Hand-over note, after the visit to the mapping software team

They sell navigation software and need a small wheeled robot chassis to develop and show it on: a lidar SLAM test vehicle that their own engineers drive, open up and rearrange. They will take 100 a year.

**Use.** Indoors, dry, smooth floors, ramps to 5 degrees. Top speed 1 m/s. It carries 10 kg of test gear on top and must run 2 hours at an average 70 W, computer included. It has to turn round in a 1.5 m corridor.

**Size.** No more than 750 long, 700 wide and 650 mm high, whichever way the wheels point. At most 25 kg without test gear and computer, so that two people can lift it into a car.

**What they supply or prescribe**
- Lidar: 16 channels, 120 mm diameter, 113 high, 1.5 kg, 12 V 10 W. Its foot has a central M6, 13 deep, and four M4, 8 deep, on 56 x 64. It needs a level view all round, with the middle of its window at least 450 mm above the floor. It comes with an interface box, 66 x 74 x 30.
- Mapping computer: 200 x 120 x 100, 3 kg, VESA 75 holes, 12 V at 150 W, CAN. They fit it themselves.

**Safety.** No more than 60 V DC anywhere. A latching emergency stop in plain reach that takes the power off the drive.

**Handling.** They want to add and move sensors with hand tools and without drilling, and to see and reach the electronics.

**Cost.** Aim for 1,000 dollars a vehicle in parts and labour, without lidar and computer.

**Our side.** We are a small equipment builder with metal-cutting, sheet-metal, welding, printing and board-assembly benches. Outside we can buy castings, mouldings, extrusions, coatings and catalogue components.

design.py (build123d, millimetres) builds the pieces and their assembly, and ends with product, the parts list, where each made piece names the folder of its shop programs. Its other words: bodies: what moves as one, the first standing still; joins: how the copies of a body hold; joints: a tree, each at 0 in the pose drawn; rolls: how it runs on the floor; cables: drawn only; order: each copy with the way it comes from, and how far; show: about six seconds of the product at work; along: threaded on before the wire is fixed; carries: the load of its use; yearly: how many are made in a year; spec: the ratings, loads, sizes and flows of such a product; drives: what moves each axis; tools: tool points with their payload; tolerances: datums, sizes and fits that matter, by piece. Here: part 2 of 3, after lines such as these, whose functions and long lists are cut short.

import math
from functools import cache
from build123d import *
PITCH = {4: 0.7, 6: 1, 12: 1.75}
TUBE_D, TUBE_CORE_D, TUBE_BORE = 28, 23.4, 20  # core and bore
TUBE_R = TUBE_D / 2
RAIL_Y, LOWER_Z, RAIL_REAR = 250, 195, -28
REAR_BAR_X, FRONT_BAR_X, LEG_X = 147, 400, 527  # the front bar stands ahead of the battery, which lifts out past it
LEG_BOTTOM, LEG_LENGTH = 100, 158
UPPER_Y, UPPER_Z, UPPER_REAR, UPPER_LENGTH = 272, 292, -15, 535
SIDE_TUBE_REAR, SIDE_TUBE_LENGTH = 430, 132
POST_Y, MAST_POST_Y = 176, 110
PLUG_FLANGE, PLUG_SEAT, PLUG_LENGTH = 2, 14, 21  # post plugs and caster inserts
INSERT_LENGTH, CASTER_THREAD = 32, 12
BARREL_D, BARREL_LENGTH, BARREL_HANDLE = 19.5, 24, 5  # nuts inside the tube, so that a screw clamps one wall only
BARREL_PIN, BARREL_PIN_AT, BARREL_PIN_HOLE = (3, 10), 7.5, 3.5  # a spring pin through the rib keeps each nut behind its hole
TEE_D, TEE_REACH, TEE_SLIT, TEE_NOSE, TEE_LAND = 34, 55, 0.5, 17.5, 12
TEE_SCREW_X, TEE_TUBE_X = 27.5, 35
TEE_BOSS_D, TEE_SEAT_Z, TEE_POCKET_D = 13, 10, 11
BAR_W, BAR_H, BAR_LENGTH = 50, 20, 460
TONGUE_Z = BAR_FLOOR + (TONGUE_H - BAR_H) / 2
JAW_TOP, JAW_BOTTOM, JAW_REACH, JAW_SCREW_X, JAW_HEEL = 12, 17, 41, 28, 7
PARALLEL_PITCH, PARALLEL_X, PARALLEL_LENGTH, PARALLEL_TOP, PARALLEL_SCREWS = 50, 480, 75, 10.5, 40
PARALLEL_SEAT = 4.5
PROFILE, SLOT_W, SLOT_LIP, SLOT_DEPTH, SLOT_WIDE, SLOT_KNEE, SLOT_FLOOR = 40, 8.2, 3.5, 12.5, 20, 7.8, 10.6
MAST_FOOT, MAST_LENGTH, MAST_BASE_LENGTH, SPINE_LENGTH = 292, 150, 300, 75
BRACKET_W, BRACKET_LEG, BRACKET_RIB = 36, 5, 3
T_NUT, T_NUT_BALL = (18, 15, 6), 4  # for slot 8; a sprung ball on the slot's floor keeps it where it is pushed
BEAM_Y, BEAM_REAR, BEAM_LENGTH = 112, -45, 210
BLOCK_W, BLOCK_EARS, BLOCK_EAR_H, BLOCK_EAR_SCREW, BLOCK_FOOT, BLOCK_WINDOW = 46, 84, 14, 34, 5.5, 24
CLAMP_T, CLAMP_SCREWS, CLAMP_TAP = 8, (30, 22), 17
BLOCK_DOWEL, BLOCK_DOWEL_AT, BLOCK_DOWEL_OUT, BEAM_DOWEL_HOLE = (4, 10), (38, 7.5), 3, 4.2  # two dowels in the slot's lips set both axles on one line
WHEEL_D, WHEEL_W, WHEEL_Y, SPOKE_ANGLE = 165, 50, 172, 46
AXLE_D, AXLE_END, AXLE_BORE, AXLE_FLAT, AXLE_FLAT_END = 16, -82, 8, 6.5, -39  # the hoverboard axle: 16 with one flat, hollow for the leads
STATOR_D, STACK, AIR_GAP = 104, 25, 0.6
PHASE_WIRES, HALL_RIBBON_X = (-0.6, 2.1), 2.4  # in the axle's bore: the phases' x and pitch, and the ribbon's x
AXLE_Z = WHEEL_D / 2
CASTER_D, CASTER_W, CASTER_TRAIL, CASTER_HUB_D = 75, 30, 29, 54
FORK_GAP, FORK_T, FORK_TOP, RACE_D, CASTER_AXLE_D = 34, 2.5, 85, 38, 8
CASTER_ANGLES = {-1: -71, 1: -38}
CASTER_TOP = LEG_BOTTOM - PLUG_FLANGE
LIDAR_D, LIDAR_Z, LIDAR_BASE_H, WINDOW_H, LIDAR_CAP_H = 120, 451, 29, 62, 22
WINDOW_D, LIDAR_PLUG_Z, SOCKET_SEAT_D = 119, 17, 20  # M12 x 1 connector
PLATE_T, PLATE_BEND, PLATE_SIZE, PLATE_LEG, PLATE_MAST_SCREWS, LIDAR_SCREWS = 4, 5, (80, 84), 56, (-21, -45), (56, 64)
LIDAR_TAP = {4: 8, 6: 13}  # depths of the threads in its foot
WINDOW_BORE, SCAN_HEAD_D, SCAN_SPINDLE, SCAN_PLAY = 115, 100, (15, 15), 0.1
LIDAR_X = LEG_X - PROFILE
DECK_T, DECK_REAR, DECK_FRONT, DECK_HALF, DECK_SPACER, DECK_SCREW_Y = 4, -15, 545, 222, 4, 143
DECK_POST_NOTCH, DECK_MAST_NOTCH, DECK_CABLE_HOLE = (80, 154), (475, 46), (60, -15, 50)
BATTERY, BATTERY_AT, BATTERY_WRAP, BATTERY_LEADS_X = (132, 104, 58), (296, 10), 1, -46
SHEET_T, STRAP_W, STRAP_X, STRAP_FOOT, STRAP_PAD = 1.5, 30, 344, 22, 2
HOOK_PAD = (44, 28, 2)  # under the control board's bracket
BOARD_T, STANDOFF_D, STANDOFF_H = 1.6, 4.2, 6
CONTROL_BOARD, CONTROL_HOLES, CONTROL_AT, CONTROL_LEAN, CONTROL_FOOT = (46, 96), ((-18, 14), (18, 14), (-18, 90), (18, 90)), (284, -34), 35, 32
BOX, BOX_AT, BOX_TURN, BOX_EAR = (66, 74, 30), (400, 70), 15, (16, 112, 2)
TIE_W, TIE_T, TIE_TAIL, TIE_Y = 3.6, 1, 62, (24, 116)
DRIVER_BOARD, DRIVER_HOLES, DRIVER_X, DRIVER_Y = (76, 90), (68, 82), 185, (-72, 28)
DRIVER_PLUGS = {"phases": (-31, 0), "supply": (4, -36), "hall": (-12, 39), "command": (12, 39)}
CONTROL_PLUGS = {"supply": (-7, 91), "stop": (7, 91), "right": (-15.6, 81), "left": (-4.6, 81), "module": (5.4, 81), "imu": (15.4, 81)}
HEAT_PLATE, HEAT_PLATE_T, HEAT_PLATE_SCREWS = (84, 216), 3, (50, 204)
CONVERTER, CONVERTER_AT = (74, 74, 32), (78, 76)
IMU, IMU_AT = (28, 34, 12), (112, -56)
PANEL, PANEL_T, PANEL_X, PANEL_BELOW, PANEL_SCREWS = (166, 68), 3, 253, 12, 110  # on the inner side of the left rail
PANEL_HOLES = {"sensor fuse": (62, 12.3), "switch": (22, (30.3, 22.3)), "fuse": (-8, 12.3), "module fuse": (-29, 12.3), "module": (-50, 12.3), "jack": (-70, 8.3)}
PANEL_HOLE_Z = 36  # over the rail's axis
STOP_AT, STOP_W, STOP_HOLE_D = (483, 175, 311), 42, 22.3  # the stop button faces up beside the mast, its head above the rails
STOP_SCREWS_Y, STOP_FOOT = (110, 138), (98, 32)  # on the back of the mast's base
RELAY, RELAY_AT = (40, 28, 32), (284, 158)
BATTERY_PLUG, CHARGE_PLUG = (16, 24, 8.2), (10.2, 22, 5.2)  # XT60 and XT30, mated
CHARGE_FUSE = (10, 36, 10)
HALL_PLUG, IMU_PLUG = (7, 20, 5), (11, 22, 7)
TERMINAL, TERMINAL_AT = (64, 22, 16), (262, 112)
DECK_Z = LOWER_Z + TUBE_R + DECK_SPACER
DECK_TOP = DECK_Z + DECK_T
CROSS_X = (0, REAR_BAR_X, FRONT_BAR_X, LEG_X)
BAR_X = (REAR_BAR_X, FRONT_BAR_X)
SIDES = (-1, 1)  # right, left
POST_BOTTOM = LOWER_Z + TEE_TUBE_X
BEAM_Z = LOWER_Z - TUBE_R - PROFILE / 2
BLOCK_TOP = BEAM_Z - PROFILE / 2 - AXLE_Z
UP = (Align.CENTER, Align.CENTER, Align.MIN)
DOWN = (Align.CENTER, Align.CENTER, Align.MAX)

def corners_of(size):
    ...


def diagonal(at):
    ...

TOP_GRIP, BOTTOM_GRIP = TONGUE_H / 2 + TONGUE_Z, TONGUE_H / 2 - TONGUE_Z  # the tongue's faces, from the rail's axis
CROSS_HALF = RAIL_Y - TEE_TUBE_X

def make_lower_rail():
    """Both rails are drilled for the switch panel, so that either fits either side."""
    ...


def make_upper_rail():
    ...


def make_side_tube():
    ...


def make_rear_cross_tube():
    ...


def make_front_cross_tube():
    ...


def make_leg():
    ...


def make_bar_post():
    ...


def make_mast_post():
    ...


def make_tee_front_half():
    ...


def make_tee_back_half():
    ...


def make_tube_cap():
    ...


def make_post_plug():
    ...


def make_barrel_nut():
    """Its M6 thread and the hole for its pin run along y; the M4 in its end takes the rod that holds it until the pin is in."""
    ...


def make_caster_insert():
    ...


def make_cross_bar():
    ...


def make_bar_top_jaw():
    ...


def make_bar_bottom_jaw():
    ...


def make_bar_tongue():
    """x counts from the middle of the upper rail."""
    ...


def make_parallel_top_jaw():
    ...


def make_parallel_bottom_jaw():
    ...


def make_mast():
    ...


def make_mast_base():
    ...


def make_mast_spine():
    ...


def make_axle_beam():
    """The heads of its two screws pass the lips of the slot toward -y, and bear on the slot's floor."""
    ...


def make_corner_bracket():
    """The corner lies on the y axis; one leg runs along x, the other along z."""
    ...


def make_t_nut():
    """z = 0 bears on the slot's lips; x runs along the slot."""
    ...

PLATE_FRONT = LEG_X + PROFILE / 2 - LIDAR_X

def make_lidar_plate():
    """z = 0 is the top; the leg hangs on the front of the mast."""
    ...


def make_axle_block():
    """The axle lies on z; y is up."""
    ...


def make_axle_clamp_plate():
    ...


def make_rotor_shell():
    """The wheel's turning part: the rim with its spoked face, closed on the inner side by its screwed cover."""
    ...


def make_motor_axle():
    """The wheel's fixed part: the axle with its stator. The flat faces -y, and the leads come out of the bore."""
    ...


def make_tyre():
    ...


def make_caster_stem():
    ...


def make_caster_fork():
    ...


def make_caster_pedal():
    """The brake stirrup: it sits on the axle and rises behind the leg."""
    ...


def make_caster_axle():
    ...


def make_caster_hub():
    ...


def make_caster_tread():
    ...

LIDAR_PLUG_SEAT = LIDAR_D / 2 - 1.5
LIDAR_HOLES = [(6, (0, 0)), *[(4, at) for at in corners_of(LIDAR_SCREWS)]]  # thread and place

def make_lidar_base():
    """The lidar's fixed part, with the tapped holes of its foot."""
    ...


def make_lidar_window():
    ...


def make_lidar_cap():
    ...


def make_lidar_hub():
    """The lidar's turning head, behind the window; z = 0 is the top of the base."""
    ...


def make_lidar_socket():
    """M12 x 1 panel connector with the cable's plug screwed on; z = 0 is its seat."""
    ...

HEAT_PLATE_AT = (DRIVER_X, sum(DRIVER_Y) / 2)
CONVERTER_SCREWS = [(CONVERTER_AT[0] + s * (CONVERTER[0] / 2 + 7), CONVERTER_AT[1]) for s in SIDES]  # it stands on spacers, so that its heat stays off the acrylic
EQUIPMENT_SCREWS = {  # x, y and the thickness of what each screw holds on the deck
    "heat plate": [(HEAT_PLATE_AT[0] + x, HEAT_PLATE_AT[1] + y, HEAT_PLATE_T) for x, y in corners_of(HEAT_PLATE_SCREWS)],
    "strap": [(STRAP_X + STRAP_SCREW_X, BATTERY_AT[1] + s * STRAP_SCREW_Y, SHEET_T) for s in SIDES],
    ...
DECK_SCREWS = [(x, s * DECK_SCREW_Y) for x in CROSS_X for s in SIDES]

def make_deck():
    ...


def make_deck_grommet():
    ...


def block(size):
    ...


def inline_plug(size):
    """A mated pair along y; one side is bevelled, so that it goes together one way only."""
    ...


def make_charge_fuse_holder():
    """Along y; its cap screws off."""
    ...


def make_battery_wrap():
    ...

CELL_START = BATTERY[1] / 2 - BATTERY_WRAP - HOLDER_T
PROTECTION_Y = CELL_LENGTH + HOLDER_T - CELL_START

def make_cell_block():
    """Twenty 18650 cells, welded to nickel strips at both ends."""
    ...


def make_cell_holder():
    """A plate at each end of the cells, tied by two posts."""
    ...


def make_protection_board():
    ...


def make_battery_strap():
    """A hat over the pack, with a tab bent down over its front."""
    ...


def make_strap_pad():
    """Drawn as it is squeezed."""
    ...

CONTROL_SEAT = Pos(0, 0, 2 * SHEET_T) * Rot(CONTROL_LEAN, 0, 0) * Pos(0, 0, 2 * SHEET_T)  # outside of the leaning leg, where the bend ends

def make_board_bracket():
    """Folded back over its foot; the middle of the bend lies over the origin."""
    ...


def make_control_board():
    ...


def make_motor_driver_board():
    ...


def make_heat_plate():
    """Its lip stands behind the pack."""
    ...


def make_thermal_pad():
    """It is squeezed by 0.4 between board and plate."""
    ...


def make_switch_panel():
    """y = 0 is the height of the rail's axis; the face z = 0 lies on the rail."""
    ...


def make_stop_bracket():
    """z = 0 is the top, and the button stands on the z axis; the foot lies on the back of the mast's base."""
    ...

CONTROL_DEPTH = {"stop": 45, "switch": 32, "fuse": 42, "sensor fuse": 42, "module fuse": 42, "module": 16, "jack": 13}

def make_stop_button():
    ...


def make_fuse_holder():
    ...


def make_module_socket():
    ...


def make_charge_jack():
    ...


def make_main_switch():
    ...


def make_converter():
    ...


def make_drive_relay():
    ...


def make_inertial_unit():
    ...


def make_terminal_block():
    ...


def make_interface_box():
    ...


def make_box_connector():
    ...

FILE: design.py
def make_network_plug():
    """RJ45 with its boot; the lead enters at z = 0."""
    with BuildPart() as part:
        Box(8, 11.7, 30, align=DOWN)
        chamfer(part.faces().sort_by(Axis.Z)[-1].edges(), 4, 1.2)
        with Locations((4, 0, -20)):
            Box(4, 3.2, 14)
    return part.part


def cable_tie(tail):
    """Round the cross bar and through an eye of the box; the origin is the middle of the bar."""
    with BuildPart() as part:
        with BuildSketch(Plane.XZ):
            with Locations((0, BOX_EAR[2] / 2)):
                RectangleRounded(BAR_W + 2 * TIE_T, BAR_H + BOX_EAR[2] + 2 * TIE_T, 1 + TIE_T)
                RectangleRounded(BAR_W, BAR_H + BOX_EAR[2], 1, mode=Mode.SUBTRACT)
            with Locations((-6, BAR_H / 2 + BOX_EAR[2] + TIE_T / 2)):
                Rectangle(5, 5, align=(Align.CENTER, Align.MIN))
                if tail:
                    Rectangle(TIE_T, tail, align=(Align.CENTER, Align.MIN), rotation=-6)
        extrude(amount=TIE_W / 2, both=True)
    return part.part


def make_long_cable_tie():
    return cable_tie(TIE_TAIL)


def make_cable_tie():
    return cable_tie(0)


# ---- Standard parts
SOCKET_HEADS = {6: (10, 6, 5)}  # ISO 4762: head diameter, head height, key
BUTTON_HEADS = {3: (5.7, 1.65, 2), 4: (7.6, 2.2, 2.5), 6: (10.5, 3.3, 4)}  # ISO 7380
NUTS = {4: (7, 5), 8: (11, 2.5), 12: (15, 3), 22: (27, 6)}  # across flats, height: ISO 10511, and panel nuts from M8


def screw(size, length, button=False):
    head_d, head_h, key = (BUTTON_HEADS if button else SOCKET_HEADS)[size]
    with BuildPart() as part:
        Cylinder(head_d / 2, head_h, align=UP)
        fillet(part.edges().sort_by(Axis.Z)[-1], 0.8 * head_h if button else 0.5)
        Cylinder(size / 2, length, align=DOWN)
        with BuildSketch(Plane.XY.offset(head_h)):
            RegularPolygon(key / 2, 6, major_radius=False)
        extrude(amount=-0.55 * head_h, mode=Mode.SUBTRACT)
    return part.part


def nut(size):
    with BuildPart() as part:
        with BuildSketch():
            RegularPolygon(NUTS[size][0] / 2, 6, major_radius=False)
            Circle(size / 2, mode=Mode.SUBTRACT)
        extrude(amount=NUTS[size][1])
    return part.part


def ring(bore, outside, height):
    """Washers, spacers and sleeves."""
    with BuildPart() as part:
        Cylinder(outside / 2, height, align=UP)
        Hole(bore / 2)
    return part.part


def pin(diameter, length):
    with BuildPart() as part:
        Cylinder(diameter / 2, length, align=UP)
        chamfer(part.edges().filter_by(GeomType.CIRCLE), diameter / 10)
    return part.part


# ---- Places
X, Y, Z = Vector(1, 0, 0), Vector(0, 1, 0), Vector(0, 0, 1)
FLIP = Rot(180, 0, 0)


def place(origin, z_way=Z, x_way=None):
    return Plane(origin, x_dir=x_way or (Y if abs(z_way.X) > 0.9 else X), z_dir=z_way).location


def way(location, local=Z):
    """The direction in which an axis of a placed piece points."""
    return (Rot(*location.orientation) * Pos(local)).position


# A tee's x runs along its sleeve, and its z along its screw, toward the head
FRAME_TEES = ([place((LEG_X, s * RAIL_Y, LOWER_Z), s * Y, -X) for s in SIDES]
              + [place((LEG_X, s * RAIL_Y, LOWER_Z), X, -s * Y) for s in SIDES]
              + [place((x, s * RAIL_Y, LOWER_Z), Z, -s * Y) for x in CROSS_X[:3] for s in SIDES])
BAR_POSTS = [(x, s * POST_Y) for x in BAR_X for s in SIDES]
MAST_POSTS = [(LEG_X, s * MAST_POST_Y) for s in SIDES]
TEES = FRAME_TEES + [place((x, y, LOWER_Z), -X if x == REAR_BAR_X else X, Z) for x, y in BAR_POSTS + MAST_POSTS]
POST_TOPS = [place((x, y, UPPER_Z - BAR_H / 2), -Z) for x, y in BAR_POSTS] + [place((x, y, MAST_FOOT - PROFILE), -Z) for x, y in MAST_POSTS]
BAR_JOINTS = [place((x, s * UPPER_Y, UPPER_Z), Z, -s * Y) for x in BAR_X for s in SIDES]
PARALLEL = place((PARALLEL_X, -UPPER_Y, UPPER_Z), Z, Y)
PARALLEL_SCREW_AT = [PARALLEL * Pos(PARALLEL_PITCH / 2, s * PARALLEL_SCREWS / 2, PARALLEL_SEAT) for s in SIDES]
SIDE_TUBE_Y = PARALLEL_PITCH - UPPER_Y
RAIL_CAPS = ([place((RAIL_REAR, s * RAIL_Y, LOWER_Z), -X) for s in SIDES]
             + [place((UPPER_REAR + end * UPPER_LENGTH, s * UPPER_Y, UPPER_Z), (2 * end - 1) * X) for s in SIDES for end in (0, 1)]
             + [place((SIDE_TUBE_REAR + end * SIDE_TUBE_LENGTH, SIDE_TUBE_Y, UPPER_Z), (2 * end - 1) * X) for end in (0, 1)])
MAST_BACK, BASE_Z = LEG_X - PROFILE / 2, MAST_FOOT - PROFILE / 2
BRACKETS = ([place((MAST_BACK, s * PROFILE / 2, BASE_Z), s * Y, -X) for s in SIDES]  # spine to base
            + [place((LEG_X, s * PROFILE / 2, MAST_FOOT), Z, s * Y) for s in SIDES]  # mast to base
            + [place((MAST_BACK, 0, MAST_FOOT), Z, -X), place((MAST_BACK, 0, LIDAR_Z - PLATE_T), -Z, -X)])  # mast to spine, mast to lidar plate
BRACKET_SEATS = [bracket * seat for bracket in BRACKETS for seat in (Pos(PROFILE / 2, 0, BRACKET_LEG), Pos(BRACKET_LEG, 0, PROFILE / 2) * Rot(0, 90, 0))]
LIDAR_CENTRE_SEAT = BRACKET_SEATS.pop(-2)  # the top bracket's screw passes the plate and goes into the lidar's foot
LIDAR = Pos(LIDAR_X, 0, LIDAR_Z)
PLATE_SEATS = [LIDAR * place((PLATE_FRONT + PLATE_T, 0, z), X, Z) for z in PLATE_MAST_SCREWS]
BEAM_SEATS = [place((x, s * BEAM_Y, BEAM_Z - PROFILE / 2 + SLOT_DEPTH), -Z) for s in SIDES for x in CROSS_X[:2]]
PANEL_PLACE = place((PANEL_X, RAIL_Y - TUBE_R, LOWER_Z), -Y)
PANEL_SEATS = [PANEL_PLACE * Pos(s * PANEL_SCREWS / 2, 0, PANEL_T) for s in SIDES]
BARREL_PLAY = (TUBE_BORE - BARREL_D) / 2
BARRELS = ([place((x, s * BEAM_Y, LOWER_Z - BARREL_PLAY), s * Y) for s in SIDES for x in CROSS_X[:2]]
           + [place((PANEL_X + s * PANEL_SCREWS / 2, RAIL_Y - BARREL_PLAY, LOWER_Z), s * X, Z) for s in SIDES])
BARREL_PINS = ([place((x, s * (BEAM_Y - BARREL_PIN_AT), LOWER_Z - TUBE_R + 0.5)) for s in SIDES for x in CROSS_X[:2]]
               + [place((PANEL_X + s * (PANEL_SCREWS / 2 - BARREL_PIN_AT), RAIL_Y - TUBE_R + 0.5, LOWER_Z), Y) for s in SIDES])
STOP_SEATS = [place((MAST_BACK - PANEL_T, y, BASE_Z), -X) for y in STOP_SCREWS_Y]
BLOCK_DOWELS = [Pos(x, s * BEAM_Y + y, AXLE_Z + BLOCK_TOP + BLOCK_DOWEL_OUT - BLOCK_DOWEL[1]) for s in SIDES for x, y in diagonal(BLOCK_DOWEL_AT)]
BLOCK_SEATS = [place((x * BLOCK_EAR_SCREW, s * BEAM_Y, AXLE_Z + BLOCK_TOP - BLOCK_EAR_H), -Z) for s in SIDES for x in SIDES]
CLAMP_PLATES = [place((0, s * BEAM_Y, AXLE_Z - AXLE_FLAT), -Z) for s in SIDES]
CLAMP_SEATS = [plate * Pos(x, y, CLAMP_T) for plate in CLAMP_PLATES for x, y in corners_of(CLAMP_SCREWS)]
T_NUTS = [seat * Pos(0, 0, -grip - SLOT_LIP) for seat, grip in
          [(seat, BRACKET_LEG) for seat in BRACKET_SEATS] + [(seat, PLATE_T) for seat in PLATE_SEATS]
          + [(top * Rot(0, 0, 90), 0) for top in POST_TOPS[4:]] + [(seat, BLOCK_EAR_H) for seat in BLOCK_SEATS] + [(seat, PANEL_T) for seat in STOP_SEATS]]
AXLES = [place((0, s * WHEEL_Y, AXLE_Z), s * Y, -s * X) for s in SIDES]
WHEELS = [axle * Rot(0, 0, SPOKE_ANGLE) for axle in AXLES]
CASTERS = [Pos(LEG_X, s * RAIL_Y) * Rot(0, 0, CASTER_ANGLES[s]) for s in SIDES]
CASTER_AXLES = [caster * Pos(CASTER_TRAIL, 0, CASTER_D / 2) * Rot(90, 0, 0) for caster in CASTERS]
PACK = Pos(*BATTERY_AT, DECK_TOP)
BRACKET_FOOT = Pos(*CONTROL_AT, DECK_TOP + BATTERY[2] + HOOK_PAD[2])
CONTROL = BRACKET_FOOT * CONTROL_SEAT * Pos(0, 0, STANDOFF_H - SHEET_T)
DRIVERS = [Pos(DRIVER_X, y, DECK_TOP + STANDOFF_H) for y in DRIVER_Y]
BOARD_SEATS = [driver * Pos(hole) for driver in DRIVERS for hole in corners_of(DRIVER_HOLES)] + [CONTROL * Pos(hole) for hole in CONTROL_HOLES]
INTERFACE = Pos(*BOX_AT, UPPER_Z + BAR_H / 2) * Rot(0, 0, BOX_TURN)
BOX_SOCKET = INTERFACE * place((BOX[0] / 2, 12, 17), X)
CONTROLS = {"stop": Pos(*STOP_AT), **{name: place((PANEL_X + x, RAIL_Y - TUBE_R, LOWER_Z + PANEL_HOLE_Z), Y, Z) for name, (x, _) in PANEL_HOLES.items()}}
INLINE = {  # what hangs in the leads: place and size
    "battery": (PACK * Pos(BATTERY_LEADS_X, 78, BATTERY[2] / 2 + 4), BATTERY_PLUG),
    "charge": (PACK * Pos(BATTERY_LEADS_X, 71, BATTERY[2] / 2 - 6), CHARGE_PLUG),
    "charge fuse": (Pos(226, 128, 242) * Rot(0, 0, 45), CHARGE_FUSE),
    "right hall": (Pos(48, -14, 300) * Rot(90, 0, 0), HALL_PLUG),
    "left hall": (Pos(52, 2, 246) * Rot(90, 0, 0), HALL_PLUG),
    "imu": (Pos(251, 46, 354) * Rot(0, 0, 90) * Rot(-45, 0, 0), IMU_PLUG),
}
NETWORK_PLUG = Pos(208, -76, 276) * Rot(0, 0, 25)
EQUIPMENT_SEATS = [screw_at for screws in EQUIPMENT_SCREWS.values() for screw_at in screws]
NUT_SEATS = [Pos(x, y, DECK_Z) * FLIP for x, y, *_ in EQUIPMENT_SEATS + CONVERTER_SCREWS]

if __name__ == "__main__":
    lower_rail, upper_rail, rear_cross_tube, front_cross_tube = make_lower_rail(), make_upper_rail(), make_rear_cross_tube(), make_front_cross_tube()
    leg, bar_post, mast_post, tube_cap = make_leg(), make_bar_post(), make_mast_post(), make_tube_cap()
    tee_front_half, tee_back_half, bar_top_jaw, bar_bottom_jaw = make_tee_front_half(), make_tee_back_half(), make_bar_top_jaw(), make_bar_bottom_jaw()
    post_plug, caster_insert, cross_bar, bar_tongue = make_post_plug(), make_caster_insert(), make_cross_bar(), make_bar_tongue()
    corner_bracket, t_nut, axle_beam, axle_block, clamp_plate = make_corner_bracket(), make_t_nut(), make_axle_beam(), make_axle_block(), make_axle_clamp_plate()
    motor_axle, rotor_shell, tyre = make_motor_axle(), make_rotor_shell(), make_tyre()
    caster_stem, caster_fork, caster_pedal = make_caster_stem(), make_caster_fork(), make_caster_pedal()
    caster_axle, caster_hub, caster_tread = make_caster_axle(), make_caster_hub(), make_caster_tread()
    driver_board, thermal_pad, barrel_nut = make_motor_driver_board(), make_thermal_pad(), make_barrel_nut()
    m6x16, m6x20, m6x25, m6x30, m6x40, m4_nut = screw(6, 16), screw(6, 20), screw(6, 25), screw(6, 30, True), screw(6, 40), nut(4)
    m4x10, m4x14, m4x20, m4x45, m3x6 = (screw(*size, True) for size in ((4, 10), (4, 14), (4, 20), (4, 45), (3, 6)))
    lock_washer, nylon_washer, deck_spacer = ring(6.1, 11.8, 1.6), ring(4.3, 9, 0.8), ring(4.3, 10, DECK_SPACER)
    standoff, plain_washer, hall_plug = ring(3, STANDOFF_D, STANDOFF_H), ring(6.4, 12, 1.6), inline_plug(HALL_PLUG)
    barrel_pin, block_dowel, m6x16_button = pin(*BARREL_PIN), pin(*BLOCK_DOWEL), screw(6, 16, True)

    assembly = Compound(children=[
        *[place((RAIL_REAR, s * RAIL_Y, LOWER_Z), X, -s * Z) * lower_rail for s in SIDES],  # Lower rail
        *[place((x, CROSS_HALF, LOWER_Z), -Y) * rear_cross_tube for x in CROSS_X[:2]],  # Rear cross tube
        *[place((x, CROSS_HALF, LOWER_Z), -Y) * front_cross_tube for x in CROSS_X[2:]],  # Front cross tube
        *[Pos(LEG_X, s * RAIL_Y, LEG_BOTTOM) * leg for s in SIDES],  # Leg
        *[Pos(x, y, POST_BOTTOM) * bar_post for x, y in BAR_POSTS],  # Bar post
        *[Pos(x, y, POST_BOTTOM) * mast_post for x, y in MAST_POSTS],  # Mast post
        *[place((UPPER_REAR, s * UPPER_Y, UPPER_Z), X) * upper_rail for s in SIDES],  # Upper rail
        place((SIDE_TUBE_REAR, SIDE_TUBE_Y, UPPER_Z), X) * make_side_tube(),  # Side tube-1
        *[tee * tee_front_half for tee in TEES],  # Tee front half
        *[tee * FLIP * tee_back_half for tee in TEES],  # Tee back half
        *[tee * Pos(TEE_SCREW_X, 0, TEE_SEAT_Z) * m6x20 for tee in TEES],  # Tee screw
        *[end * tube_cap for end in RAIL_CAPS],  # Rail cap
        *[Pos(LEG_X, s * RAIL_Y, LEG_BOTTOM + LEG_LENGTH) * tube_cap for s in SIDES],  # Leg cap
        *[top * post_plug for top in POST_TOPS],  # Post plug
        *[top * Pos(0, 0, PLUG_SEAT) * m6x25 for top in POST_TOPS],  # Post screw
        *[place((x, 0, UPPER_Z), -Y) * cross_bar for x in BAR_X],  # Cross bar
        *[joint * Pos(0, 0, TONGUE_Z) * bar_tongue for joint in BAR_JOINTS],  # Bar tongue
        *[joint * Rot(90, 0, 0) * bar_top_jaw for joint in BAR_JOINTS],  # Bar top jaw
        *[joint * Rot(-90, 0, 0) * bar_bottom_jaw for joint in BAR_JOINTS],  # Bar bottom jaw
        *[joint * Pos(JAW_SCREW_X, 0, JAW_TOP) * m6x30 for joint in BAR_JOINTS],  # Jaw screw
        PARALLEL * Rot(90, 0, 0) * make_parallel_top_jaw(),  # Parallel top jaw-1
        PARALLEL * Rot(-90, 0, 0) * make_parallel_bottom_jaw(),  # Parallel bottom jaw-1
        *[seat * m6x16 for seat in PARALLEL_SCREW_AT],  # Parallel screw

        place((LEG_X, -MAST_BASE_LENGTH / 2, BASE_Z), Y) * make_mast_base(),  # Mast base-1
        place((MAST_BACK, 0, BASE_Z), -X) * make_mast_spine(),  # Mast spine-1
        Pos(LEG_X, 0, MAST_FOOT) * make_mast(),  # Mast-1
        *[corner * corner_bracket for corner in BRACKETS],  # Corner bracket
        *[seat * plain_washer for seat in BRACKET_SEATS[:10]],  # Bracket washer
        *[seat * Pos(0, 0, 1.6 if n < 10 else 0) * m6x16 for n, seat in enumerate(BRACKET_SEATS)],  # Bracket screw
        *[slot * t_nut for slot in T_NUTS],  # T-nut
        LIDAR * make_lidar_plate(),  # Lidar plate-1
        *[seat * Pos(0, 0, 1.6) * m6x16_button for seat in PLATE_SEATS],  # Plate screw
        CONTROLS["stop"] * make_stop_bracket(),  # Stop bracket-1
        *[seat * Pos(0, 0, 1.6) * m6x16 for seat in STOP_SEATS],  # Stop bracket screw

        *[place((BEAM_REAR, s * BEAM_Y, BEAM_Z), X) * axle_beam for s in SIDES],  # Axle beam
        *[inside * barrel_nut for inside in BARRELS],  # Barrel nut
        *[rib * barrel_pin for rib in BARREL_PINS],  # Barrel nut pin
        *[seat * m6x40 for seat in BEAM_SEATS],  # Beam screw
        *[place((0, s * BEAM_Y, AXLE_Z), -Y) * axle_block for s in SIDES],  # Axle block
        *[ear * block_dowel for ear in BLOCK_DOWELS],  # Block dowel
        *[seat * m6x25 for seat in BLOCK_SEATS],  # Block screw
        *[seat * clamp_plate for seat in CLAMP_PLATES],  # Axle clamp plate
        *[seat * lock_washer for seat in CLAMP_SEATS + PLATE_SEATS + STOP_SEATS],  # Lock washer
        *[seat * Pos(0, 0, 1.6) * m6x25 for seat in CLAMP_SEATS],  # Axle clamp screw

        *[axle * motor_axle for axle in AXLES],  # Motor axle
        *[wheel * rotor_shell for wheel in WHEELS],  # Rotor shell
        *[wheel * tyre for wheel in WHEELS],  # Tyre

        *[Pos(LEG_X, s * RAIL_Y, CASTER_TOP) * caster_insert for s in SIDES],  # Caster insert
        *[caster * caster_stem for caster in CASTERS],  # Caster stem
        *[caster * caster_fork for caster in CASTERS],  # Caster fork
        *[caster * caster_pedal for caster in CASTERS],  # Caster pedal
        *[axle * caster_axle for axle in CASTER_AXLES],  # Caster axle
        *[axle * caster_hub for axle in CASTER_AXLES],  # Caster hub
        *[axle * caster_tread for axle in CASTER_AXLES],  # Caster tread

        LIDAR * make_lidar_base(),  # Lidar base-1
        LIDAR * Pos(0, 0, LIDAR_BASE_H) * make_lidar_hub(),  # Lidar hub-1
        LIDAR * Pos(0, 0, LIDAR_BASE_H) * make_lidar_window(),  # Lidar window-1
        LIDAR * Pos(0, 0, LIDAR_BASE_H + WINDOW_H) * make_lidar_cap(),  # Lidar cap-1
        LIDAR * place((-LIDAR_PLUG_SEAT, 0, LIDAR_PLUG_Z), -X) * make_lidar_socket(),  # Lidar socket-1
        *[LIDAR * Pos(x, y, -PLATE_T) * FLIP * m4x10 for x, y in corners_of(LIDAR_SCREWS)],  # Lidar screw, thread lock
        LIDAR_CENTRE_SEAT * m6x20,  # Lidar centre screw-1

        Pos(0, 0, DECK_Z) * make_deck(),  # Deck-1
        Pos(*DECK_CABLE_HOLE[:2], DECK_TOP) * make_deck_grommet(),  # Deck grommet-1
        *[Pos(x, y, z) * deck_spacer for some, z in ((DECK_SCREWS, DECK_Z - DECK_SPACER), (CONVERTER_SCREWS, DECK_TOP)) for x, y in some],  # Deck spacer
        *[seat * nylon_washer for seat in [Pos(x, y, DECK_TOP) for x, y in DECK_SCREWS] + NUT_SEATS],  # Deck washer
        *[Pos(x, y, DECK_TOP + 0.8) * m4x45 for x, y in DECK_SCREWS],  # Deck screw
        *[Pos(x, y, LOWER_Z - TUBE_R) * FLIP * m4_nut for x, y in DECK_SCREWS],  # Deck nut
        *[Pos(x, y, DECK_TOP + grip) * m4x14 for x, y, grip in EQUIPMENT_SEATS],  # Equipment screw
        *[Pos(x, y, DECK_TOP + DECK_SPACER + 3) * m4x20 for x, y in CONVERTER_SCREWS],  # Converter screw
        *[seat * Pos(0, 0, 0.8) * m4_nut for seat in NUT_SEATS],  # Equipment nut
        PACK * make_battery_wrap(),  # Battery wrap-1
        PACK * place((0, -CELL_START, BATTERY[2] / 2), Y) * make_cell_block(),  # Battery cell block-1
        PACK * place((0, -CELL_START, BATTERY[2] / 2), Y) * make_cell_holder(),  # Battery cell holder-1
        PACK * place((0, PROTECTION_Y, BATTERY[2] / 2), Y) * make_protection_board(),  # Battery protection board-1
        Pos(STRAP_X, BATTERY_AT[1], DECK_TOP) * make_battery_strap(),  # Battery strap-1
        Pos(STRAP_X, BATTERY_AT[1], DECK_TOP + BATTERY[2]) * make_strap_pad(),  # Strap pad-1
        INLINE["battery"][0] * inline_plug(BATTERY_PLUG),  # Battery plug-1
        INLINE["charge"][0] * inline_plug(CHARGE_PLUG),  # Charge plug-1
        INLINE["charge fuse"][0] * make_charge_fuse_holder(),  # Charge fuse holder-1
        *[INLINE[name][0] * hall_plug for name in ("right hall", "left hall")],  # Hall plug
        INLINE["imu"][0] * inline_plug(IMU_PLUG),  # Inertial unit plug-1
        BRACKET_FOOT * Pos(0, CONTROL_FOOT / 2, -HOOK_PAD[2]) * block(HOOK_PAD),  # Hook-and-loop pad-1
        BRACKET_FOOT * make_board_bracket(),  # Board bracket-1
        CONTROL * make_control_board(),  # Control board-1
        Pos(*HEAT_PLATE_AT, DECK_TOP) * make_heat_plate(),  # Heat plate-1
        *[driver * Pos(-12, 0, HEAT_PLATE_T - STANDOFF_H) * thermal_pad for driver in DRIVERS],  # Thermal pad
        *[driver * driver_board for driver in DRIVERS],  # Motor driver board
        *[seat * Pos(0, 0, -STANDOFF_H) * standoff for seat in BOARD_SEATS],  # Standoff
        *[seat * Pos(0, 0, BOARD_T) * m3x6 for seat in BOARD_SEATS],  # Board screw
        Pos(*CONVERTER_AT, DECK_TOP + DECK_SPACER) * make_converter(),  # Converter-1
        Pos(*RELAY_AT, DECK_TOP) * make_drive_relay(),  # Drive relay-1
        Pos(*IMU_AT, DECK_TOP) * Rot(0, 0, 90) * make_inertial_unit(),  # Inertial unit-1
        Pos(*TERMINAL_AT, DECK_TOP) * make_terminal_block(),  # Terminal block-1
        PANEL_PLACE * make_switch_panel(),  # Switch panel-1
        *[seat * m6x20 for seat in PANEL_SEATS],  # Panel screw
        CONTROLS["stop"] * make_stop_button(),  # Stop button-1
        CONTROLS["switch"] * make_main_switch(),  # Main switch-1
        CONTROLS["fuse"] * make_fuse_holder(),  # Fuse holder-1
        CONTROLS["sensor fuse"] * make_fuse_holder(),  # Sensor fuse holder-1
        CONTROLS["module fuse"] * make_fuse_holder(),  # Module fuse holder-1
        CONTROLS["module"] * make_module_socket(),  # Module socket-1
        CONTROLS["jack"] * make_charge_jack(),  # Charge jack-1
        CONTROLS["stop"] * Pos(0, 0, -PANEL_T) * FLIP * nut(22),  # Stop button nut-1
        *[CONTROLS[name] * Pos(0, 0, -PANEL_T) * FLIP * nut(12) for name in ("fuse", "sensor fuse", "module fuse", "module")],  # Panel nut
        CONTROLS["jack"] * Pos(0, 0, -PANEL_T) * FLIP * nut(8),  # Jack nut-1
        NETWORK_PLUG * make_network_plug(),  # Network plug-1
        INTERFACE * make_interface_box(),  # Interface box-1
        BOX_SOCKET * make_box_connector(),  # Interface box connector-1
        Pos(FRONT_BAR_X, TIE_Y[0], UPPER_Z) * make_long_cable_tie(),  # Long cable tie-1
        Pos(FRONT_BAR_X, TIE_Y[1], UPPER_Z) * Rot(0, 0, 180) * make_cable_tie(),  # Cable tie-1
    ])


# ---- The product
def copies(name, first, last=None):
    """Names of the copies from 1 to first, or from first to last."""
    return [f"{name}-{k}" for k in (range(first, last + 1) if last else range(1, first + 1))]


def made(material, finish, *names):
    return {name: {"folder": name.lower().replace(" ", "_"), "material": material, "finish": finish} for name in names}


def standard(designation, *names):
    return {name: {"bought": designation, **({"finish": "zinc steel"} if designation.startswith("ISO") else {})} for name in names}


def unit(designation, parts):
    """A bought unit: for each part its finish, material and grams."""
    return {name: {"bought": designation, "finish": finish, "material": material, "grams": grams} for name, (finish, material, grams) in parts.items()}


def thread(male, size, start, end, pitch=None):
    return [{"male": male, "d": size, "pitch": pitch or PITCH[size], "from": [0, 0, start], "to": [0, 0, end]}]


def m6_holes(*ends):
    return [{"male": False, "d": 6, "pitch": PITCH[6], "from": start, "to": end} for start, end in ends]


pieces = {
    **made("aluminium 6063-T6", "aluminium", "Lower rail", "Upper rail", "Side tube", "Rear cross tube", "Front cross tube", "Leg", "Bar post", "Mast post",
           "Cross bar", "Mast", "Mast base", "Mast spine", "Axle beam"),
    **made("aluminium 6061-T6", "aluminium", "Post plug", "Caster insert", "Barrel nut", "Bar tongue", "Axle block"),
    **made("aluminium 5052-H32", "aluminium", "Lidar plate", "Board bracket"),
    **made("aluminium 5052-H32", "#62666a paint", "Battery strap"),
    **made("aluminium 5052-H32", "#e0b814 paint", "Stop bracket"),
    **made("aluminium 5052-H32", "#141518 anodised aluminium", "Heat plate", "Switch panel"),
    **made("mild steel S235", "zinc steel", "Axle clamp plate"),
    **made("acrylic", "clear", "Deck"),
    **made("FR4", "#0f8a46 plastic", "Control board"),
    **made("FR4", "#12301c plastic", "Motor driver board"),
    **unit("tee clamp for 28 mm ribbed lean tube, plain half", {"Tee front half": ("#6c6f70 paint", "aluminium A380", 26)}),
    **unit("tee clamp for 28 mm ribbed lean tube, tapped half", {"Tee back half": ("#6c6f70 paint", "aluminium A380", 26)}),
    **unit("flat-bar clamp for 28 mm ribbed lean tube, plain jaw", {"Bar top jaw": ("#7d8187 anodised aluminium", "aluminium 6063-T6", 15)}),
    **unit("flat-bar clamp for 28 mm ribbed lean tube, tapped jaw", {"Bar bottom jaw": ("#7d8187 anodised aluminium", "aluminium 6063-T6", 16)}),
    **unit("parallel clamp for 28 mm ribbed lean tube, plain jaw", {"Parallel top jaw": ("#7d8187 anodised aluminium", "aluminium 6063-T6", 51)}),
    **unit("parallel clamp for 28 mm ribbed lean tube, tapped jaw", {"Parallel bottom jaw": ("#7d8187 anodised aluminium", "aluminium 6063-T6", 53)}),
    **unit("push-in end cap for 28 mm ribbed lean tube, light grey", {"Rail cap": ("#b4b8bf plastic", "PP", 1.2)}),
    **unit("push-in end cap for 28 mm ribbed lean tube, dark grey", {"Leg cap": ("#646b7c plastic", "PP", 1.2)}),
    **standard("ISO4762 M6x20", "Tee screw", "Panel screw", "Lidar centre screw"),
    **standard("ISO4762 M6x25", "Post screw", "Block screw", "Axle clamp screw"),
    **standard("ISO4762 M6x16", "Parallel screw", "Bracket screw", "Stop bracket screw"),
    **standard("ISO7380 M6x16", "Plate screw"),
    **standard("ISO7380 M6x30", "Jaw screw"),
    **standard("ISO4762 M6x40", "Beam screw"),
    **standard("ISO7380 M4x45", "Deck screw"),
    **standard("ISO7380 M4x20", "Converter screw"),
    **standard("ISO7380 M4x14", "Equipment screw"),

    **standard("ISO7380 M4x10", "Lidar screw, thread lock"),
    **standard("ISO7380 M3x6", "Board screw"),
    **standard("ISO2338 4x10", "Block dowel"),
    **standard("ISO7089 M6", "Bracket washer"),
    **standard("ISO10511 M4", "Deck nut", "Equipment nut"),
    **standard("NYLON M4", "Deck washer"),
    **standard("STANDOFF M3x6", "Standoff"),
    **unit("cast corner bracket 40 x 40, slot 8", {"Corner bracket": ("#a3a3a6 paint", "aluminium A380", 42)}),
    **unit("T-slot nut M6 with spring ball, slot 8", {"T-nut": ("zinc steel", "mild steel S235", 12)}),
    **unit("spring lock washer DIN 127 M6", {"Lock washer": ("zinc steel", "spring steel", 0.8)}),
    **unit("spring pin ISO 8752 3 x 10", {"Barrel nut pin": ("blackened steel", "spring steel", 0.4)}),
    **unit("hoverboard hub motor wheel 6.5 inch with solid tyre, brushless 36 V 250 W, 5 V Hall sensors, 16 mm axle with one flat, 500 mm leads",
           {"Motor axle": ("blackened steel", "steel C45", 1430), "Rotor shell": ("#141518 paint", "aluminium A380", 1360), "Tyre": ("black rubber", "rubber NR", 360)}),
    **unit("swivel castor 75 mm with brake pedal and M12 stem, 60 kg",
           {"Caster stem": ("black paint", "mild steel S235", 85), "Caster fork": ("black paint", "mild steel S235", 115), "Caster pedal": ("black plastic", "PA6", 25),
            "Caster axle": ("zinc steel", "mild steel S235", 30), "Caster hub": ("#8b8e92 plastic", "PA6", 45), "Caster tread": ("black rubber", "TPU", 60)}),
    **unit("16-channel spinning lidar, sealed and calibrated, 905 nm laser class 1, with scan motor, encoder and M12 connector, 12 V 10 W",
           {"Lidar base": ("aluminium", "aluminium 6061-T6", 630), "Lidar hub": ("#141518 anodised aluminium", "aluminium 6061-T6", 550),
            "Lidar window": ("#10285e plastic", "acrylic", 55), "Lidar cap": ("aluminium", "aluminium 6061-T6", 240), "Lidar socket": ("nickel", "brass C360", 22)}),
    **unit("push-in rubber grommet for a 50 mm hole", {"Deck grommet": ("black rubber", "rubber EPDM", 6)}),
    **unit("self-adhesive nylon hook-and-loop pair 44 x 28", {"Hook-and-loop pad": ("black plastic", "PA6", 1)}),
    **unit("XT60 plug and socket, 30 A", {"Battery plug": ("#d8b21a plastic", "PA6", 7)}),
    **unit("XT30 plug and socket, 15 A", {"Charge plug": ("#d8b21a plastic", "PA6", 2)}),
    **unit("in-line fuse holder with 3 A fuse 5 x 20, 60 V DC", {"Charge fuse holder": ("black plastic", "PA6", 5)}),
    **unit("in-line plug and socket, 5 poles, keyed", {"Hall plug": ("#2f7d4f plastic", "PA6", 1)}),
    **unit("in-line plug and socket, 4 poles, keyed", {"Inertial unit plug": ("#0f8a46 plastic", "PA6", 2)}),
    **unit("DC power relay, coil 12 V 2 W with its diode, NO contact 60 V 30 A", {"Drive relay": ("black plastic", "PA6 V0", 70)}),
    **unit("nylon spacer 10 x 4.3 x 4", {"Deck spacer": ("white plastic", "PA6", 0.3)}),
    **unit("lithium-ion battery pack 36 V 4.4 Ah with protection board and thermistor",
           {"Battery wrap": ("#1c46c8 plastic", "PVC", 30), "Battery cell block": ("#5aa06e plastic", "steel DC01", 880),
            "Battery cell holder": ("black plastic", "ABS", 70), "Battery protection board": ("#0f8a46 plastic", "FR4", 45)}),
    **unit("self-adhesive closed-cell EPDM foam strip 26 x 94 x 3, 50 kPa at a third's squeeze", {"Strap pad": ("black foam", "foam", 1)}),
    **unit("self-adhesive thermal gap pad 20 x 60, 3 W/mK", {"Thermal pad": ("grey rubber", "silicone", 9)}),
    **unit("DC-DC converter 20-60 V to 12 V 15 A 180 W, potted", {"Converter": ("black paint", "aluminium A380", 290)}),
    **unit("inertial measurement unit, 2000 deg/s, 8 g, 3.3 V", {"Inertial unit": ("#3d7a45 plastic", "ABS", 20)}),
    **unit("barrier terminal block, 4 poles, 45 A, with a jumper over poles 1 and 2", {"Terminal block": ("black plastic", "PA6 V0", 55)}),
    **unit("emergency stop button 22 mm, latching, two NC contacts 24 V 3 A", {"Stop button": ("red plastic", "PA6", 55)}),
    **unit("snap-in rocker switch for a 30 x 22 hole, 48 V 20 A", {"Main switch": ("black plastic", "PA6", 16)}),
    **unit("panel fuse holder with 20 A fuse 6.3 x 32", {"Fuse holder": ("black plastic", "PA6", 12)}),
    **unit("panel fuse holder with slow 2 A fuse 6.3 x 32", {"Sensor fuse holder": ("black plastic", "PA6", 12)}),
    **unit("panel fuse holder with 15 A fuse 6.3 x 32", {"Module fuse holder": ("black plastic", "PA6", 12)}),
    **unit("panel socket, 4 poles, 12 V 15 A and CAN", {"Module socket": ("nickel", "brass C360", 10)}),
    **unit("panel jack 5.5 x 2.1 for the 42 V 2 A charger", {"Charge jack": ("nickel", "brass C360", 4)}),
    **unit("panel nut M22 x 1.5", {"Stop button nut": ("black plastic", "PA6", 2)}),
    **unit("panel nut M12 x 1", {"Panel nut": ("nickel", "brass C360", 2)}),
    **unit("panel nut M8 x 1", {"Jack nut": ("nickel", "brass C360", 1)}),
    **unit("RJ45 plug of the network lead", {"Network plug": ("#d9d5c8 plastic", "PC", 3)}),
    **unit("lidar interface box, 12 V and Ethernet", {"Interface box": ("#2c3032 plastic", "ABS", 110), "Interface box connector": ("nickel", "brass C360", 12)}),
    **unit("cable tie 3.6 x 250", {"Long cable tie": ("white plastic", "PA6", 1)}),
    **unit("cable tie 3.6 x 200, trimmed", {"Cable tie": ("white plastic", "PA6", 1)}),
}
pieces["Rail cap"]["flexible"] = pieces["Leg cap"]["flexible"] = True
pieces["Tee back half"]["threads"] = m6_holes(([TEE_SCREW_X, 0, TEE_SLIT], [TEE_SCREW_X, 0, TEE_SEAT_Z]))
pieces["Bar bottom jaw"]["threads"] = m6_holes(([JAW_SCREW_X, BOTTOM_GRIP + 0.4, 0], [JAW_SCREW_X, JAW_BOTTOM, 0]))
pieces["Parallel bottom jaw"]["threads"] = m6_holes(*[[[PARALLEL_PITCH / 2, y, s * PARALLEL_SCREWS / 2] for y in (TEE_SLIT, PARALLEL_TOP)] for s in SIDES])
pieces["T-nut"]["threads"] = thread(False, 6, 2, -T_NUT[2])
pieces["Caster stem"]["threads"] = thread(True, CASTER_THREAD, CASTER_TOP, CASTER_TOP + 25)  # set with thread lock
pieces["Lidar base"]["threads"] = [{"male": False, "d": size, "pitch": PITCH[size], "from": [*at, 0], "to": [*at, LIDAR_TAP[size]]} for size, at in LIDAR_HOLES]
for part_name, nut_name, size, pitch in (("Stop button", "Stop button nut", 22, 1.5), ("Fuse holder", "Panel nut", 12, 1), ("Sensor fuse holder", "Panel nut", 12, 1),
                                         ("Module fuse holder", "Panel nut", 12, 1), ("Module socket", "Panel nut", 12, 1), ("Charge jack", "Jack nut", 8, 1)):
    pieces[part_name]["threads"] = thread(True, size, 0, -12, pitch)
    pieces[nut_name]["threads"] = thread(False, size, 0, NUTS[size][1], pitch)

NAMES = ((1, "right", -1), (2, "left", 1))  # number of the copy, name, side
bodies = {"frame": ["Lower rail-1"]}
joints = []
for k, hand, s in NAMES:
    bodies[f"{hand} wheel"] = [f"Rotor shell-{k}", f"Tyre-{k}"]
    bodies[f"{hand} caster fork"] = [f"Caster fork-{k}", f"Caster pedal-{k}", f"Caster axle-{k}"]
    bodies[f"{hand} caster wheel"] = [f"Caster hub-{k}", f"Caster tread-{k}"]
    joints += [
        {"name": f"{hand} wheel", "type": "hinge", "on": "frame", "moves": f"{hand} wheel", "at": AXLES[k - 1].position, "axis": Y},
        {"name": f"{hand} caster swivel", "type": "hinge", "on": "frame", "moves": f"{hand} caster fork", "at": [LEG_X, s * RAIL_Y, FORK_TOP], "axis": Z},
        {"name": f"{hand} caster wheel", "type": "hinge", "on": f"{hand} caster fork", "moves": f"{hand} caster wheel", "at": CASTER_AXLES[k - 1].position, "axis": way(CASTER_AXLES[k - 1])},
    ]
bodies["lidar rotor"] = ["Lidar hub-1"]
joints.append({"name": "lidar scan", "type": "hinge", "on": "frame", "moves": "lidar rotor", "at": [LIDAR_X, 0, LIDAR_Z + LIDAR_BASE_H + SCAN_SPINDLE[1] / 2], "axis": Z})

CROSS_TUBES = copies("Rear cross tube", 2) + copies("Front cross tube", 2)
POSTS = copies("Bar post", 4) + copies("Mast post", 2)
TEE_TUBES = ([(f"Leg-{k}", f"Lower rail-{k}") for k in (1, 2)] + [(f"Leg-{k}", CROSS_TUBES[3]) for k in (1, 2)]
             + [(f"Lower rail-{k}", cross) for cross in CROSS_TUBES[:3] for k in (1, 2)] + [(CROSS_TUBES[1 + n // 2], post) for n, post in enumerate(POSTS)])
CAPPED_TUBES = ["Lower rail-1", "Lower rail-2", "Upper rail-1", "Upper rail-1", "Upper rail-2", "Upper rail-2", "Side tube-1", "Side tube-1"]
joins = [
    *[[f"Tee {half} half-{n + 1}", held, "clamp"] for n, pair in enumerate(TEE_TUBES) for half in ("front", "back") for held in pair],
    *[[f"Bar {jaw} jaw-{n + 1}", f"Upper rail-{n % 2 + 1}", "clamp"] for n in range(4) for jaw in ("top", "bottom")],
    *[[jaw, held, "clamp"] for jaw in ("Parallel top jaw-1", "Parallel bottom jaw-1") for held in ("Upper rail-1", "Side tube-1")],
    *[[cap, held, "press"] for cap, held in zip(copies("Rail cap", 8), CAPPED_TUBES)],
    *[[plug, post, "press"] for plug, post in zip(copies("Post plug", 6), POSTS)],
    *[[f"{end}-{k}", f"Leg-{k}", "press"] for k in (1, 2) for end in ("Leg cap", "Caster insert")],
    *[[f"Barrel nut pin-{n + 1}", held, "press"] for n, held in enumerate(2 * CROSS_TUBES[:2] + 2 * ["Lower rail-2"])],
    *[[f"Block dowel-{n + 1}", f"Axle block-{n // 2 + 1}", "press"] for n in range(4)],
    ["Strap pad-1", "Battery strap-1", "glue"],
    *[["Hook-and-loop pad-1", held, "glue"] for held in ("Board bracket-1", "Battery wrap-1")],
    *[[standoff_name, "Heat plate-1" if n < 8 else "Board bracket-1", "press"] for n, standoff_name in enumerate(copies("Standoff", 12))],  # they clinch themselves in the sheet
    ["Deck grommet-1", "Deck-1", "press"],
    ["Battery wrap-1", "Battery cell holder-1", "press"],  # it is shrunk on with heat
    ["Main switch-1", "Switch panel-1", "snap"],
    *[[tie, held, kind] for tie in ("Long cable tie-1", "Cable tie-1") for held, kind in (("Cross bar-2", "tie"), ("Interface box-1", "linked"))],
    *[[pad, "Heat plate-1", "glue"] for pad in copies("Thermal pad", 2)],
    *[[name, "Battery cell holder-1", "glue"] for name in ("Battery cell block-1", "Battery protection board-1")],
]


# ---- Order of assembly
def put(names, source=Z, travel=60):
    return {"put": names if isinstance(names, list) else [names], "from": source, "travel": travel}


def group(name, first, *steps):
    return {"group": name, "steps": [{"put": first if isinstance(first, list) else [first]}, *steps]}


def each_way(names, places, travel=60, local=Z):
    """Copies that come along an axis of their own places: one step for each direction."""
    steps = {}
    for name, location in zip(names, places):
        steps.setdefault(tuple(round(v, 3) + 0.0 for v in way(location, local)), []).append(name)
    return [put(some, source, travel) for source, some in steps.items()]


def close_tees(first, last, with_backs=True):
    """The halves, then the screws."""
    tees = TEES[first - 1:last]
    backs = each_way(copies("Tee back half", first, last), tees, 20, -Z) if with_backs else []
    return [*backs, *each_way(copies("Tee front half", first, last), tees, 20), *each_way(copies("Tee screw", first, last), tees, 36)]


def wheel_groups(k, hand, s):
    return [
        group(f"{hand} axle beam", f"Axle beam-{k}", put(f"T-nut-{14 + 2 * k}", -X, 70), put(f"T-nut-{15 + 2 * k}", X, 160)),
        group(f"cross tube {k}", f"Rear cross tube-{k}", put(f"Barrel nut-{k}", -Y, 130), put(f"Barrel nut-{k + 2}", Y, 130), put([f"Barrel nut pin-{n}" for n in (k, k + 2)], -Z)),
        group(f"{hand} axle block", f"Axle block-{k}", put(copies("Block dowel", 2 * k - 1, 2 * k))),
        group(f"{hand} leg", f"Leg-{k}", put(f"Caster insert-{k}", -Z), put(f"Leg cap-{k}")),
        group(f"{hand} lower rail", f"Lower rail-{k}", *([put("Barrel nut-5", -X, 250), put("Barrel nut-6", X, 210), put(copies("Barrel nut pin", 5, 6), -Y)] if s > 0 else []), put(f"Rail cap-{k}", -X)),
        group(f"{hand} upper rail", f"Upper rail-{k}", put(f"Rail cap-{2 * k + 1}", -X), put(f"Rail cap-{2 * k + 2}", X)),
    ]


def bar_group(k):
    return group(f"cross bar {k}", f"Cross bar-{k}", put(f"Bar tongue-{2 * k - 1}", -Y, 100), put(f"Bar tongue-{2 * k}", Y, 100),
                 put([f"@post {2 * k - 1}", f"@post {2 * k}"], -Z), put(copies("Post screw", 2 * k - 1, 2 * k), -Z, 80))


BATTERY_PARTS = ["Battery wrap-1", "Battery protection board-1", "Battery cell block-1", "Battery cell holder-1"]
LIDAR_PARTS = ["Lidar base-1", "Lidar hub-1", "Lidar window-1", "Lidar cap-1", "Lidar socket-1"]
order = [
    *[step for names in NAMES for step in wheel_groups(*names)],
    *[group(f"post {n + 1}", post, put(f"Post plug-{n + 1}")) for n, post in enumerate(POSTS)],
    bar_group(1), bar_group(2),
    group("side tube", "Side tube-1", put("Rail cap-7", -X), put("Rail cap-8", X)),
    group("spine", "Mast spine-1", put(["T-nut-1", "T-nut-3", "T-nut-9"], -X, 120)),
    group("upright", "Mast-1", put(["T-nut-6", "T-nut-8", "T-nut-10", "T-nut-13"], Z, 160), put(["T-nut-11", "T-nut-12"])),
    group("stop", "Stop bracket-1", put("Stop button-1"), put("Stop button nut-1", -Z)),
    group("mast", "Mast base-1", put(["T-nut-2", "T-nut-5", "T-nut-14"], -Y, 140), put(["T-nut-4", "T-nut-7", "T-nut-15"], Y, 140), put(["T-nut-20", "T-nut-21"], Y),
          put("@spine", -X), put("@upright"), *each_way(copies("Corner bracket", 5), BRACKETS, 80, X + Z),
          *each_way(copies("Bracket washer", 10), BRACKET_SEATS), *each_way(copies("Bracket screw", 10), BRACKET_SEATS),
          put(["@post 5", "@post 6"], -Z), put(copies("Post screw", 5, 6), -Z), put("@stop", -X), put(copies("Lock washer", 11, 12), -X), put(copies("Stop bracket screw", 2), -X)),
    group("lidar", LIDAR_PARTS, put("Lidar plate-1", -Z), put(copies("Lidar screw, thread lock", 4), -Z), put("Corner bracket-6", -Z), put("Lidar centre screw-1", -Z)),
    group("drivers", "Heat plate-1", put(copies("Standoff", 8), -Z), put(copies("Thermal pad", 2)), put(copies("Motor driver board", 2)), put(copies("Board screw", 8))),
    group("controller", "Board bracket-1", put(copies("Standoff", 9, 12), -way(CONTROL), 7), put("Control board-1", way(CONTROL)), put(copies("Board screw", 9, 12), way(CONTROL))),
    group("strap", "Battery strap-1", put("Strap pad-1", -Z, 80)),
    group("deck", "Deck-1", put(["Deck grommet-1", *copies("Deck spacer", 9, 10)]), put(["@drivers", "Converter-1", "Drive relay-1", "Inertial unit-1", "Terminal block-1"]),
          put(BATTERY_PARTS), put("@strap", Z, 80), put(copies("Equipment screw", len(EQUIPMENT_SEATS)) + copies("Converter screw", 2), Z, 80),
          put(copies("Deck washer", 9, 8 + len(NUT_SEATS)), -Z), put(copies("Equipment nut", len(NUT_SEATS)), -Z), put("Hook-and-loop pad-1"), put("@controller")),
    group("panel", "Switch panel-1", put(["Main switch-1", "Fuse holder-1", "Sensor fuse holder-1", "Module fuse holder-1", "Module socket-1", "Charge jack-1"], Y, 70),
          put([*copies("Panel nut", 4), "Jack nut-1"], -Y)),
    group("front frame", CROSS_TUBES[3], put(["@right leg", "@left leg"], Z, 130), *close_tees(3, 4), *each_way(copies("Tee back half", 2), TEES, 30, X - Z)),
    {"put": ["Front cross tube-1"]}, put(["@cross tube 1", "@cross tube 2"]), put(["@right lower rail", "@left lower rail"]), *close_tees(5, 10),
    put("@front frame", X), *close_tees(1, 2, False),
    put(["@right axle beam", "@left axle beam"], -Z), put(copies("Beam screw", 4), -Z), put(["@right axle block", "@left axle block"], -Z), put(copies("Block screw", 4), -Z, 90),
    *[put([f"{part}-{k}" for part in ("Motor axle", "Rotor shell", "Tyre")], s * Y, 140) for k, _, s in NAMES],
    put(copies("Axle clamp plate", 2), -Z), put(copies("Lock washer", 8), -Z), put(copies("Axle clamp screw", 8), -Z),
    *[put([f"Caster {part}-{k}" for part in ("stem", "fork", "pedal", "axle", "hub", "tread")], -Z) for k in (1, 2)],
    put(copies("Deck spacer", 8)), put("@deck", Z, 100), put(copies("Deck washer", 8)), put(copies("Deck screw", 8)), put(copies("Deck nut", 8), -Z, 12),
    put("@panel"), put(copies("Panel screw", 2), -Y, 30),
    put(["@cross bar 1", "@cross bar 2", "@mast"], Z, 150), *close_tees(11, 16),
    put(["@right upper rail", "@left upper rail"]), put(copies("Bar bottom jaw", 4), -Z, 20), put(copies("Bar top jaw", 4)), put(copies("Jaw screw", 4)),
    put("@side tube"), put("Parallel bottom jaw-1", -Z, 20), put("Parallel top jaw-1"), put(copies("Parallel screw", 2)),
    put("@lidar", Z, 80), put("Bracket screw-11", -X), put(copies("Lock washer", 9, 10), X), put(copies("Plate screw", 2), X),
    put(["Interface box-1", "Interface box connector-1"]), {"put": ["Long cable tie-1", "Cable tie-1"], "in_place": "tied"}, put("Network plug-1"),
    put([*copies("Hall plug", 2), "Inertial unit plug-1", "Charge fuse holder-1"]),
    put("Charge plug-1", Y, 20), put("Battery plug-1", Y, 20),
]


# ---- Cables
def cable(d, colour, start, points, end):
    """From start to end, each (point, direction), in a smooth line through the points between."""
    line = [Vector(p) for p in (start[0], *points, end[0])]
    ways = [Vector(start[1])] + [(b - a).normalized() + (c - b).normalized() for a, b, c in zip(line, line[1:], line[2:])] + [Vector(end[1])]
    return {"d": d, "finish": f"{colour} rubber", "through": [["frame", [round(v, 2) for v in p], [round(v, 3) for v in w.normalized()]] for p, w in zip(line, ways)]}


def plug(board_place, at, height, leaving=True):
    return (board_place * Pos(*at, BOARD_T + height)).position, way(board_place) * (1 if leaving else -1)


def at_plug(name, x, side):
    """An end of what hangs in a lead. side: -1 where the lead comes in, 1 where it goes on."""
    location, size = INLINE[name]
    return (location * Pos(x, side * size[1] / 2)).position, way(location, Y)


def motor_cables(k, hand):
    """The wheel's three phase leads and its Hall ribbon: out of the axle's bore, up through the deck and over to the driver."""
    inside = lambda *p: (AXLES[k] * Pos(*p)).position
    loose = [[(30, -48, 112), (52, -28, 170), (55, -25, 230), (48, -42, 272), (52, -84, 268), (92, -98, 244), (122, -76, 232)],
             [(30, 30, 112), (58, 2, 170), (60, -4, 230), (66, 2, 272), (92, 18, 274), (112, 26, 242)]][k]
    wires, in_bore, inward = [], (AXLE_FLAT_END, AXLE_END, AXLE_END - 6), way(AXLES[k], -Z)
    for n, colour in ((-1, "yellow"), (0, "green"), (1, "blue")):
        y, shift = PHASE_WIRES[1] * n, Vector(0.5, 1, 0) * 3 * n
        terminal = (DRIVERS[k] * Pos(DRIVER_PLUGS["phases"][0] - 5.5, 5 * n, BOARD_T + 4)).position
        wires.append(cable(2, colour, (inside(PHASE_WIRES[0], y, -STACK / 2), inward),
                           [*[inside(PHASE_WIRES[0], y, z) for z in in_bore], *[Vector(p) + shift for p in loose]], (terminal, X)))
    to_plug = [[(24, -52, 116), (44, -20, 170), (46, -14, 230)], [(24, 36, 116), (50, 6, 170)]][k]
    to_board = [[(53, -14, 316), (59, -14, 310), (63, -13, 298), (84, -12, 296), (118, -16, 268), (158, -30, 262)], [(70, 28, 290), (96, 52, 308), (122, 60, 272), (160, 66, 264)]][k]
    return wires + [cable(1, "#7a3b35", (inside(HALL_RIBBON_X, 0, -STACK / 2), inward), [*[inside(HALL_RIBBON_X, 0, z) for z in in_bore], *to_plug], at_plug(f"{hand} hall", 0, -1)),
                    cable(1, "#7a3b35", at_plug(f"{hand} hall", 0, 1), to_board, plug(DRIVERS[k], DRIVER_PLUGS["hall"], 7, False))]


def behind(name, across=0, up=0, leaving=True):
    return (CONTROLS[name] * Pos(up, across, -CONTROL_DEPTH[name])).position, way(CONTROLS[name], -Z if leaving else Z)


def on_relay(x, y, leaving=True):
    return Vector(RELAY_AT[0] + x, RELAY_AT[1] + y, DECK_TOP + RELAY[2]), Z if leaving else -Z


def pole(number, side, leaving=True, shift=0):
    """A pole of the terminal block, from its right (-1) or left side."""
    return Vector(TERMINAL_AT[0] + 15 * (number - 2.5) + shift, TERMINAL_AT[1] + side * 4, DECK_TOP + TERMINAL[2] - 4), Y * (side if leaving else -side)


def hank():
    """The network lead's coil, which lies over the battery and under the control board."""
    points = []
    for z, out in ((283, 0), (288.5, 1), (294, 0), (299.5, -1)):
        points += [(263 - out, 76, z), (249, 36 + out, z), (226 - out, 2, z), (200, -16 + out, z + 1), (198 - out, -42, z + 1.5), (224, -46 - out, z + 2),
                   (250 + out, -14, z + 2.5), (282, 30, z + 3), (302 + out, 64, z + 3), (300, 90 + out, z + 3.5), (279, 96 + out, z + 4.5)]
    return points[:-8]


BATTERY_LEAD = lambda x, z: ((PACK * Pos(BATTERY_LEADS_X + x, PROTECTION_Y + BOARD_T, BATTERY[2] / 2 + z)).position, Y)
CONVERTER_LEAD = lambda x, leaving=True: (Vector(CONVERTER_AT[0] + x, CONVERTER_AT[1] + CONVERTER[1] / 2, DECK_TOP + DECK_SPACER + 10), Y if leaving else -Y)
BOX_LEAD = lambda y, z, leaving=True: ((INTERFACE * Pos(-BOX[0] / 2, y, z)).position, way(INTERFACE, -X if leaving else X))
to_driver = lambda k, n: plug(DRIVERS[k], (DRIVER_PLUGS["supply"][0] + 2.5 * n, DRIVER_PLUGS["supply"][1]), 11, False)
from_control = lambda name: plug(CONTROL, CONTROL_PLUGS[name], 6)
in_lidar = lambda *p: (LIDAR * Pos(*p)).position

# Rails:
# 36 V (42 V full), 20 A fuse: battery > plug > fuse > main switch > converter (5 A), and > drive relay > terminal pole 4 > both motor drivers (7 A each at peak).
#   All returns run over terminal poles 1 and 2. The charge jack has its own two-core lead, 3 A fuse and plug to the protection board.
#   Each driver charges its capacitors through 47 ohm (0.9 A), and bridges the resistor once the rail is up.
# 12 V, 15 A from the converter: over the 15 A fuse and two wires of 2.5 mm2 to the module socket (12.5 A), and over the 2 A fuse to pole 3:
#   interface box and lidar (1 A), control board with the drivers' logic (0.3 A), stop button > relay coil (0.17 A).
#   The two-core leads of box and control board are drawn to pole 3; their minus cores go to pole 2 beside it
# 3.3 V from the control board: inertial unit. 5 V from each driver: its wheel's Hall sensors (20 mA), over the five-wire ribbon.
# Each hub motor: three phase wires (17 A at peak) from its driver, which takes its commands and a standby 12 V from the control board over a four-core lead.
# The mapping computer, screwed under the deck, takes its 12 V and the control board's CAN lead from the module socket.
# The stop button drops the relay, which cuts the drivers' 36 V. Its second contact tells the control board, and the drivers, on their standby 12 V,
#   short their phases for as long as it is latched. They report their rail: if it stays up, the relay has stuck, and the control board refuses to start.
#   The wheels have no brakes: switched off, the chassis can be pushed, and is parked on its caster pedals.
# Lidar: it drives its own scan motor; one eight-core cable from the interface box brings its 12 V and takes its Ethernet.
cables = [
    *motor_cables(0, "right"), *motor_cables(1, "left"),
    *[cable(3, colour, BATTERY_LEAD(x, 4), [], at_plug("battery", x, -1)) for colour, x in (("red", -3.6), ("black", 3.6))],
    cable(3, "black", BATTERY_LEAD(0, -6), [], at_plug("charge", 0, -1)),
    cable(3, "red", at_plug("battery", -3.6, 1), [(246, 128, 249), (243, 166, 234)], behind("fuse", -2, 0, False)),
    cable(3, "black", at_plug("battery", 3.6, 1), [(254, 120, 254), (254, 136, 253), (254.5, 143, 241), (254.5, 134, 230)], pole(2, 1, False)),
    cable(3, "black", at_plug("charge", 0, 1), [], at_plug("charge fuse", 0, -1)),
    cable(3, "black", at_plug("charge fuse", 0, 1), [(188, 184, 233)], behind("jack", 0, 0, False)),
